Subject: New tambourine for primary schools

Hello,

We supply instruments to primary schools and children's choirs, and we need a small tambourine with a striking face and jingles. Children and teachers will shake it, strike it with the free hand and rub a thumb across the face for a roll. A short shake should sound crisp, not like a long rattle. We expect to sell 50,000 a year.

It is stored in our classroom trays, which are 260 mm square inside with 50 mm of height for each instrument. It should weigh no more than 180 g, because six-year-olds hold it up through whole songs. Please give us at least 170 mm of clear striking face, and at least 100 mm of rim free of jingles to hold, with nothing sharp there. It should sit securely in one hand.

School use is rough. The face must take a 150 N slap. The rim must survive a 100 N squeeze straight across, wherever it is applied. Each jingle must stay on when pulled outwards with 90 N, the figure used in toy safety testing. Classrooms are dry in winter and damp in summer, and teachers will not tune or adjust anything, so it should stay playable as it is.

The factory cost should be no more than 18 dollars, packed. Our own works will build it. They make school percussion, mostly in wood. Assembly is by hand on simple jigs, by people who are not instrument makers, and small fittings must be catalogue items because we will not pay for special ones.

Please send us a design that we can sample.

Regards,
Purchasing, school music range

**Design reasoning**

**What the tray and the hand allow**

The tray sets the outside and the striking face sets the inside. I want discs of about 37 mm standing through the rim, each on a pin in the middle of a 6 mm wall. With 0.5 mm of slack at each pin, two opposite discs make the instrument 32 mm wider than its hoop, so the hoop can be 228 mm at most. The skin leaves the rounded top edge 4.5 mm inside the outer wall, so 170 mm of clear face needs at least 179 mm. I take 200 mm, the 8 inch size. That gives 191 mm of clear face and 232 mm across the discs. A 10 inch hoop would need about 286 mm.

Six evenly spaced jingle stations put the pins 97 mm apart, which leaves 60 mm between discs. That is too little to hold. I keep the 60 degree pitch and leave one station out. The gap is then 130 mm straight across between the discs, with about 165 mm of unslotted wall round the outside. An 18 mm finger hole in the middle of this grip helps to keep the instrument in the hand.

Would two rows of jingles be better? Each disc weighs about 4.4 g, so ten more add 44 g, and their slots give back only about 11 g of wood. From 160 g that makes 193 g, which is too heavy. One row of five pairs it is.

**A rim without a joint through it**

The obvious hoop is one 6 mm strip bent round and butted. Its outer face would stretch by 3 / 97 = 3.1 %, while dry hardwood bends safely to only about 1.2 %. It would also have a joint through the whole wall. Instead I wind one strip of 1.6 mm hardwood veneer on itself, four turns and a 40 degree lap, with glue between. The tightest turn strains by 0.8 / 94.6, under 0.9 %. The ring is then turned to 6 mm, which feathers the strip's ends. The lap lies in the grip, clear of the slots.

A 100 N squeeze bends the ring by 0.318 × 100 × 97 = 3,090 N·mm. At the finger hole, the weakest section across the full depth, that gives about 21 MPa. At a slot it is 16 MPa, but if the whole squeeze lands on the 10 mm rail there, 100 × 44 / 4 = 1,100 N·mm adds about 19 MPa, to make 35 MPa. I count on at least 60 MPa from veneer with its grain running round the hoop.

The 45 mm depth adds up from the open edge: 10 mm of rail, a 12 mm slot, 13 mm of wood for the pin's far end, and 10 mm above its tip. The slots are routed from outside in an indexing jig, so their ends are round and their walls straight. Both hoop edges have 1.5 mm radii, for the skin above and the hand below. This still leaves a 3 mm flat on the open edge for the pin heads.

**Jingles that strike each other**

Each pair lies hollow to hollow on its pin. A disc is 4 mm high, so a pair takes 8 mm of the 12 mm slot and has 4 mm of play. More play sounds loose, and less chokes a roll. The slot's faces are the stops, so there is no spring or spacer.

The disc has a dome with a foot ring 29 mm across, and its rim flares back by 10 degrees. Two discs therefore meet on that ring while their outer edges stand about 1.3 mm apart. The slot is 44 mm long. With the hole's slack used up, and allowing for the round slot ends, a level disc still clears the slot's ends by about 2 mm. It can turn freely, though a disc that tilts in a hard shake may touch them.

At 500,000 discs a year a press tool pays for itself. I use 0.5 mm DC01 steel strip, pierced, blanked, domed and trimmed, then tumbled and nickel plated. Bell brass is the alternative, but it costs more than steel, ten times over in every instrument, so the cost aim decides for steel.

**A nail for an axle**

The pin must be a catalogue item, so it is a hardened ring-shank nail, 1.6 × 35 mm. It is pressed from the open edge through the rail and both discs, and 13 mm into the wood beyond, where the rings lock. The 1.4 mm pilot runs its full length, so the nail has 0.2 mm of interference and its point does not have to split its own way. A countersink lets the head sit flush.

For the 90 N pull I take mid-slot on free ends, slightly worse than any place a disc can reach: 90 × 12 / 4 = 270 N·mm, or about 670 MPa in the nail. Hardened steel carries that; a soft wire nail could bend. With the disc against the rail, the wood takes the whole pull: 90 × 44 / 4 = 990 N·mm, or about 17 MPa in the 10 × 6 mm rail.

**A face that tightens itself**

Tuning hardware is the usual way to tension a head. A steel ring of only 10 × 1.5 mm section would weigh 74 g before any hooks, and nobody at the schools will tune it. A plastic film would ignore damp, but it needs something to stretch it, and a thumb slips on it.

I choose raw sheepskin, 0.25 mm thick. It is soaked, pulled down over the glued hoop itself, clamped, dried for a day and trimmed there. The hoop stops it shrinking the last 0.1 mm of radius, and that sets the pull. With a stiffness of about 2 GPa I expect some 700 N/m and a note near 200 Hz. The 14 mm skirt carries this at under 0.06 MPa in the glue. The skin's band on the hoop stays unvarnished so that the glue holds.

A bought 13 mm polyester braid starts 3 mm below the top edge. It covers the skin's cut edge and reaches 2 mm onto the wood, which helps to hold the skirt down. Its ends overlap by 20 mm in the grip, beside the finger hole.

**Order on the bench**

The skin goes on first, while there is no steel in the hoop to get wet. The braid follows. Then each pair of discs slides into its slot from outside and a nail is pressed through, with the head's rim on a padded anvil. All of this is meant for simple jigs; a trial build by the works' own people must show that they are enough.

**Check against the brief**

- Tray: met, at 232 mm across in 260 mm and just over 45 mm high in 50 mm.
- Mass: met by calculation, at about 160 g against 180 g: hoop 100 g, discs 44 g, and skin, braid and nails 16 g.
- Striking face: met, at 191 mm against 170 mm.
- Clear rim to hold: met, at 130 mm between discs against 100 mm. The hoop's edge is rounded and both mouths of the finger hole are chamfered.
- Secure in one hand: to be tested. The 18 mm hole takes a fingertip, but not every adult thumb.
- 100 N squeeze: met by calculation, at 35 MPa against 60 MPa in the worst case, on a rail under a slot.
- 90 N pull on a jingle: met by calculation for bending of nail and rail. Splitting of the wall where the nail bears on it isn't in those sums, so the pull is still to be tried on samples.
- 150 N slap: to be tested. I estimate about 25 MPa in the skin, against 50 MPa or more.
- Crisp shake and thumb roll: to be tested by players.
- Playable in all seasons without tuning: not met, and the weakest point. Raw skin slackens in damp air and nothing here can retighten it. I chose it for the mass and cost it saves, but that doesn't excuse the miss, which stays open: all the pull is gone once the skin grows by 0.1 / 100 = 0.1 %, and a damp summer can do that. Before release the sheepskin drawn here must give way to polyester film with a heat-formed skirt and a rough coating for the thumb, stretched on a jig until its glue sets; its tension, glue, slap strength and thumb roll have to be worked out and tried, and the forming, jig and coating add cost.
- 50,000 a year: not shown yet. The press tools are chosen for it, but the hoops' winding time, and the number of jigs and clamps for the day of drying, have to be worked out with the works.
- Catalogue fittings: met for the braid. A supplier must still confirm the hardened 1.6 × 35 mm nail with rings on its last third.
- 18 dollars: not costed. The glued head, steel discs, stock nails and stock braid serve it; the wound and varnished hoop works against it. Parts, labour and packing must be priced before release.

On the samples I will also watch for nails working loose, cracks starting at the slots, and skirts lifting while they dry.

design.py (build123d, millimetres) builds the pieces and their assembly, and ends with product, the parts list, where each made piece names the folder of its shop programs. Its other words: bodies: what moves as one, the first standing still; joins: how the copies of a body hold; joints: a tree, each at 0 in the pose drawn; stops: copies that meet at the end of a range; order: each copy with the way it comes from, and how far; show: about six seconds of the product at work; yearly: how many are made in a year; spec: the ratings, loads, sizes and flows of such a product.

FILE: design.py
from math import atan2, degrees

from build123d import *


# Hoop: one glued strip of veneer, wound on itself round a form and turned true; it lies on its open edge, head up
HOOP_D = 200
HOOP_H = 45
WALL = 6
VENEER, PLIES = 1.6, 4
LAP = 40  # degrees by which the strip's feathered ends pass each other, one inside and one outside
EDGE_R = 1.5
RAIL = 10  # wood between the slots and the open edge
SLOT_L, SLOT_H = 44, 12
FINGER_D, FINGER_Z = 18, 17  # finger hole in the grip
FINGER_CHAMFER = 1.5  # on both its mouths
PILOT_D = 1.4  # the root of the pins' rings; drilled through the rail and on beyond the slot
GRIP_AT = -82.5  # degrees from +x: the one place in six that has no jingles
SEAM_AT = GRIP_AT + 25  # the middle of the lap, between the finger hole and the first slot
PAIRS, PITCH = 5, 60
STATIONS = [GRIP_AT + PITCH * (k + 1) for k in range(PAIRS)]
HOOP_R = HOOP_D / 2
MID_R = HOOP_R - WALL / 2
SLOT_Z = RAIL + SLOT_H / 2
PINS = [Rot(Z=angle) * Pos(MID_R, 0, 0) for angle in STATIONS]

# Head: raw sheepskin, glued wet onto the hoop itself, which keeps it from shrinking as it dries
SKIN = 0.25
SKIRT = 14
PRELOAD = 0.1  # the dry skin's free radius is so much under the hoop's: a pull of about 700 N/m and a note near 200 Hz

# Jingle: a dome with a slightly flared rim; a pair meets on the ring at the dome's foot
JINGLE_D = 37
FOOT_D, FOOT_R = 29, 2
FLARE = 10  # degrees
JINGLE_H, JINGLE_T = 4, 0.5
JINGLE_HOLE = 2.6
CROWN_D = 7  # flat round the hole
PLAY = SLOT_H - 2 * JINGLE_H  # of a pair along its pin

# Pin: hardened nail, pressed in flush; smooth where the jingles ride, and ringed to lock in the wood beyond (drawn plain)
PIN_D, PIN_L = 1.6, 35
PIN_HEAD_D, PIN_POINT = 2.4, 2  # its head is a cone of 90 degrees

# Braid: a band over the skin's cut edge; its weave is drawn smooth and its loops all alike
BRAID_W = 13
BRAID_T = 0.8
BRAID_LAP, BRAID_AT = 20, -60  # one end is glued over the other, at this angle from +x
BRAID_DROP = 3  # below the hoop's top edge
LOOPS, LOOP_D, YARN = 144, 1.8, 0.6
LOOP_LEAN = 20  # degrees outward


def on_wall(angle, z):
    """The plane that touches the hoop's outer wall at this angle and height; its x is level."""
    return Plane(Rot(Z=angle) * Pos(HOOP_R, 0, z) * Plane.YZ.location)


def make_hoop():
    with BuildPart() as hoop:
        with BuildSketch(Plane.XZ):
            with Locations((MID_R, HOOP_H / 2)):
                RectangleRounded(WALL, HOOP_H, EDGE_R)
        revolve(axis=Axis.Z)
        with BuildSketch(*[on_wall(angle, SLOT_Z) for angle in STATIONS]):
            SlotOverall(SLOT_L, SLOT_H)
        extrude(amount=-2 * WALL, mode=Mode.SUBTRACT)
        finger = on_wall(GRIP_AT, FINGER_Z).offset(-WALL / 2)
        r, land = FINGER_D / 2, WALL / 2 - FINGER_CHAMFER
        with BuildSketch(Plane(finger.origin, x_dir=finger.z_dir, z_dir=(0, 0, 1))):
            Polygon((land + WALL, 0), (land + WALL, r + WALL), (land, r),
                    (-land, r), (-land - WALL, r + WALL), (-land - WALL, 0), align=None)
        revolve(axis=Axis(finger.origin, finger.z_dir), mode=Mode.SUBTRACT)
        with Locations(*[place * Rot(X=180) for place in PINS]):
            CounterSinkHole(PILOT_D / 2, PIN_HEAD_D / 2, PIN_L, counter_sink_angle=90)
    return hoop.part


def make_head():
    """At its free size, so the skirt presses into the hoop. Its origin is the middle of the skin's underside."""
    with BuildPart() as head:
        with BuildSketch(Plane.XY.offset(-SKIRT)):
            Circle(HOOP_R - PRELOAD + SKIN)
        extrude(amount=SKIRT + SKIN)
        fillet(head.edges().sort_by(Axis.Z)[-1], EDGE_R + SKIN)
        offset(amount=-SKIN, openings=head.faces().sort_by(Axis.Z)[0])
    return head.part


def domed_sheet(across):
    """The jingle's form before it is trimmed: dome up, standing on its foot at z = 0."""
    crown, foot = Vector(CROWN_D / 2, JINGLE_H - JINGLE_T), Vector(FOOT_D / 2, 0)
    chord = crown - foot
    blend = foot + chord * (2 * FOOT_R * chord.Y / chord.length**2)  # where the dome runs into the foot's radius
    slope = 2 * degrees(atan2(chord.Y, -chord.X))
    with BuildPart() as sheet:
        with BuildSketch(Plane.XZ):
            with BuildLine():
                Line((0, crown.Y), crown)
                dome = TangentArc(crown, blend, tangent=(1, 0))
                bend = JernArc(blend, dome % 1, FOOT_R, slope + FLARE)
                PolarLine(bend @ 1, (across - FOOT_D) / 2, FLARE)
                offset(amount=JINGLE_T, side=Side.LEFT)
            make_face()
        revolve(axis=Axis.Z)
    return sheet.part


def make_jingle():
    with BuildPart() as jingle:
        add(domed_sheet(JINGLE_D + 2))
        with BuildSketch():
            Circle(JINGLE_D / 2)
            Circle(JINGLE_HOLE / 2, mode=Mode.SUBTRACT)
        extrude(amount=2 * JINGLE_H, both=True, mode=Mode.INTERSECT)
    return jingle.part


def make_pin():
    """Head at z = 0, point up."""
    with BuildPart() as pin:
        with BuildSketch(Plane.XZ):
            Polygon((0, 0), (PIN_HEAD_D / 2, 0), (PIN_D / 2, (PIN_HEAD_D - PIN_D) / 2),
                    (PIN_D / 2, PIN_L - PIN_POINT), (0, PIN_L), align=None)
        revolve(axis=Axis.Z)
    return pin.part


def make_braid():
    """Its origin is the middle of the band's upper edge; its ends overlap on +x."""
    inside = HOOP_R + SKIN
    with BuildPart() as loop:
        with BuildSketch(Plane.YZ.rotated((0, LOOP_LEAN, 0))):
            with Locations((0, YARN)):
                Circle(LOOP_D / 2)
                Circle(LOOP_D / 2 - YARN, mode=Mode.SUBTRACT)
        extrude(amount=YARN / 2, both=True)
    with BuildPart() as braid:
        with BuildSketch():
            Circle(inside + 2 * BRAID_T)
            Rectangle(HOOP_D, BRAID_LAP, align=(Align.MIN, Align.CENTER), mode=Mode.INTERSECT)
            Circle(inside + BRAID_T)
            Circle(inside, mode=Mode.SUBTRACT)
        extrude(amount=-BRAID_W)
        with BuildSketch(Plane.XY.offset(BRAID_DROP - SKIRT)):  # below the skin's edge it lies on the wood
            Circle(inside)
            Circle(HOOP_R, mode=Mode.SUBTRACT)
        extrude(amount=SKIRT - BRAID_DROP - BRAID_W)
        with PolarLocations(inside + BRAID_T - YARN / 3, LOOPS, start_angle=180 / LOOPS):
            add(loop.part)
    return braid.part


if __name__ == "__main__":
    pin, jingle = make_pin(), make_jingle()
    assembly = Compound(children=[
        Location() * make_hoop(),  # Hoop-1
        Pos(Z=HOOP_H) * make_head(),  # Head-1
        Pos(Z=HOOP_H - BRAID_DROP) * Rot(Z=BRAID_AT) * make_braid(),  # Braid-1
        *[place * pin for place in PINS],  # Pin
        *[place * Pos(Z=RAIL + JINGLE_H) * Rot(X=180) * jingle for place in PINS],  # Jingle
        *[place * Pos(Z=RAIL + JINGLE_H) * jingle for place in PINS],  # Jingle
    ])

# The wet skin is pulled down on the bare hoop, dried and trimmed there before any steel goes in
order = [{"put": ["Hoop-1"]}, {"put": ["Head-1"], "from": [0, 0, 1], "travel": SKIRT + 10}, {"put": ["Braid-1"], "in_place": "wound"}]

# Shaken by hand, each disc slides on its pin between a face of the slot and its partner, and falls back by its weight.
bodies, joints, stops = {"hoop": ["Hoop-1"]}, [], []
for n, place in enumerate(PINS, 1):
    lower, upper = f"Jingle-{n}", f"Jingle-{n + PAIRS}"
    on_pin = {"type": "turn-slide", "on": "hoop", "at": place.position + (0, 0, SLOT_Z), "axis": [0, 0, 1],
              "range": {"slide": [0, PLAY], "turn": [-180, 180]}, "holds_by": "hand"}
    bodies |= {f"lower {n}": [lower], f"upper {n}": [upper]}
    joints += [{"name": f"upper {n}", "moves": f"upper {n}", **on_pin},
               {"name": f"lower {n}", "moves": f"lower {n}", **on_pin, "after": {f"upper {n}.slide": PLAY}}]
    stops += [{"joint": f"lower {n}.slide", "at": 0, "between": [lower, "Hoop-1"]},
              {"joint": f"lower {n}.slide", "at": PLAY, "between": [lower, upper]},
              {"joint": f"upper {n}.slide", "at": 0, "between": [upper, lower]},
              {"joint": f"upper {n}.slide", "at": PLAY, "between": [upper, "Hoop-1"]}]
    # The two discs go in together as a pair; listed one after the other
    order += [{"put": [copy], "from": place.position.normalized(), "travel": JINGLE_D} for copy in (lower, upper)]
    order += [{"put": [f"Pin-{n}"], "from": [0, 0, -1], "travel": PIN_L + 5}]


def shake(lower, upper, seconds):
    lifts = {"lower": lower, "upper": upper}
    return {"move": {f"{disc} {n + 1}.slide": lifts[disc] for disc in lifts for n in range(PAIRS)}, "seconds": seconds}


product = {
    "name": "Tambourine, 8 inch",
    "yearly": 50000,
    "pieces": {
        "Hoop": {"folder": "hoop", "material": "plywood", "finish": "maple"},
        "Head": {"folder": "head", "material": "leather", "finish": "#e9e8d0 leather"},
        "Jingle": {"folder": "jingle", "material": "steel DC01", "finish": "nickel"},
        "Pin": {"bought": f"hardened steel ring-shank nail {PIN_D} x {PIN_L}, last third ringed, zinc plated",
                "material": "hardened steel", "finish": "zinc steel"},
        "Braid": {"bought": f"polyester picot braid {BRAID_W} mm, by the metre", "material": "fabric", "finish": "black fabric", "grams": 4},
    },
    "bodies": bodies,
    "joins": [["Head-1", "Hoop-1", "glue"], ["Braid-1", "Head-1", "glue"], ["Braid-1", "Hoop-1", "glue"],
              *[[f"Pin-{n + 1}", "Hoop-1", "press"] for n in range(PAIRS)]],
    "joints": joints,
    "stops": stops,
    "order": order,
    "show": [shake(0, PLAY, 0.25), shake(PLAY, PLAY, 0.15), shake(0, PLAY / 2, 0.2), shake(0, 0, 0.15)] * 8,
    "spec": {"size": [None, None, HOOP_H + SKIN], "grams": 160,
             "loads": [{"on": "Head-1", "newtons": 150, "way": [0, 0, -1]},
                       {"on": "Jingle-3", "newtons": 90, "way": PINS[2].position.normalized()}]},
}
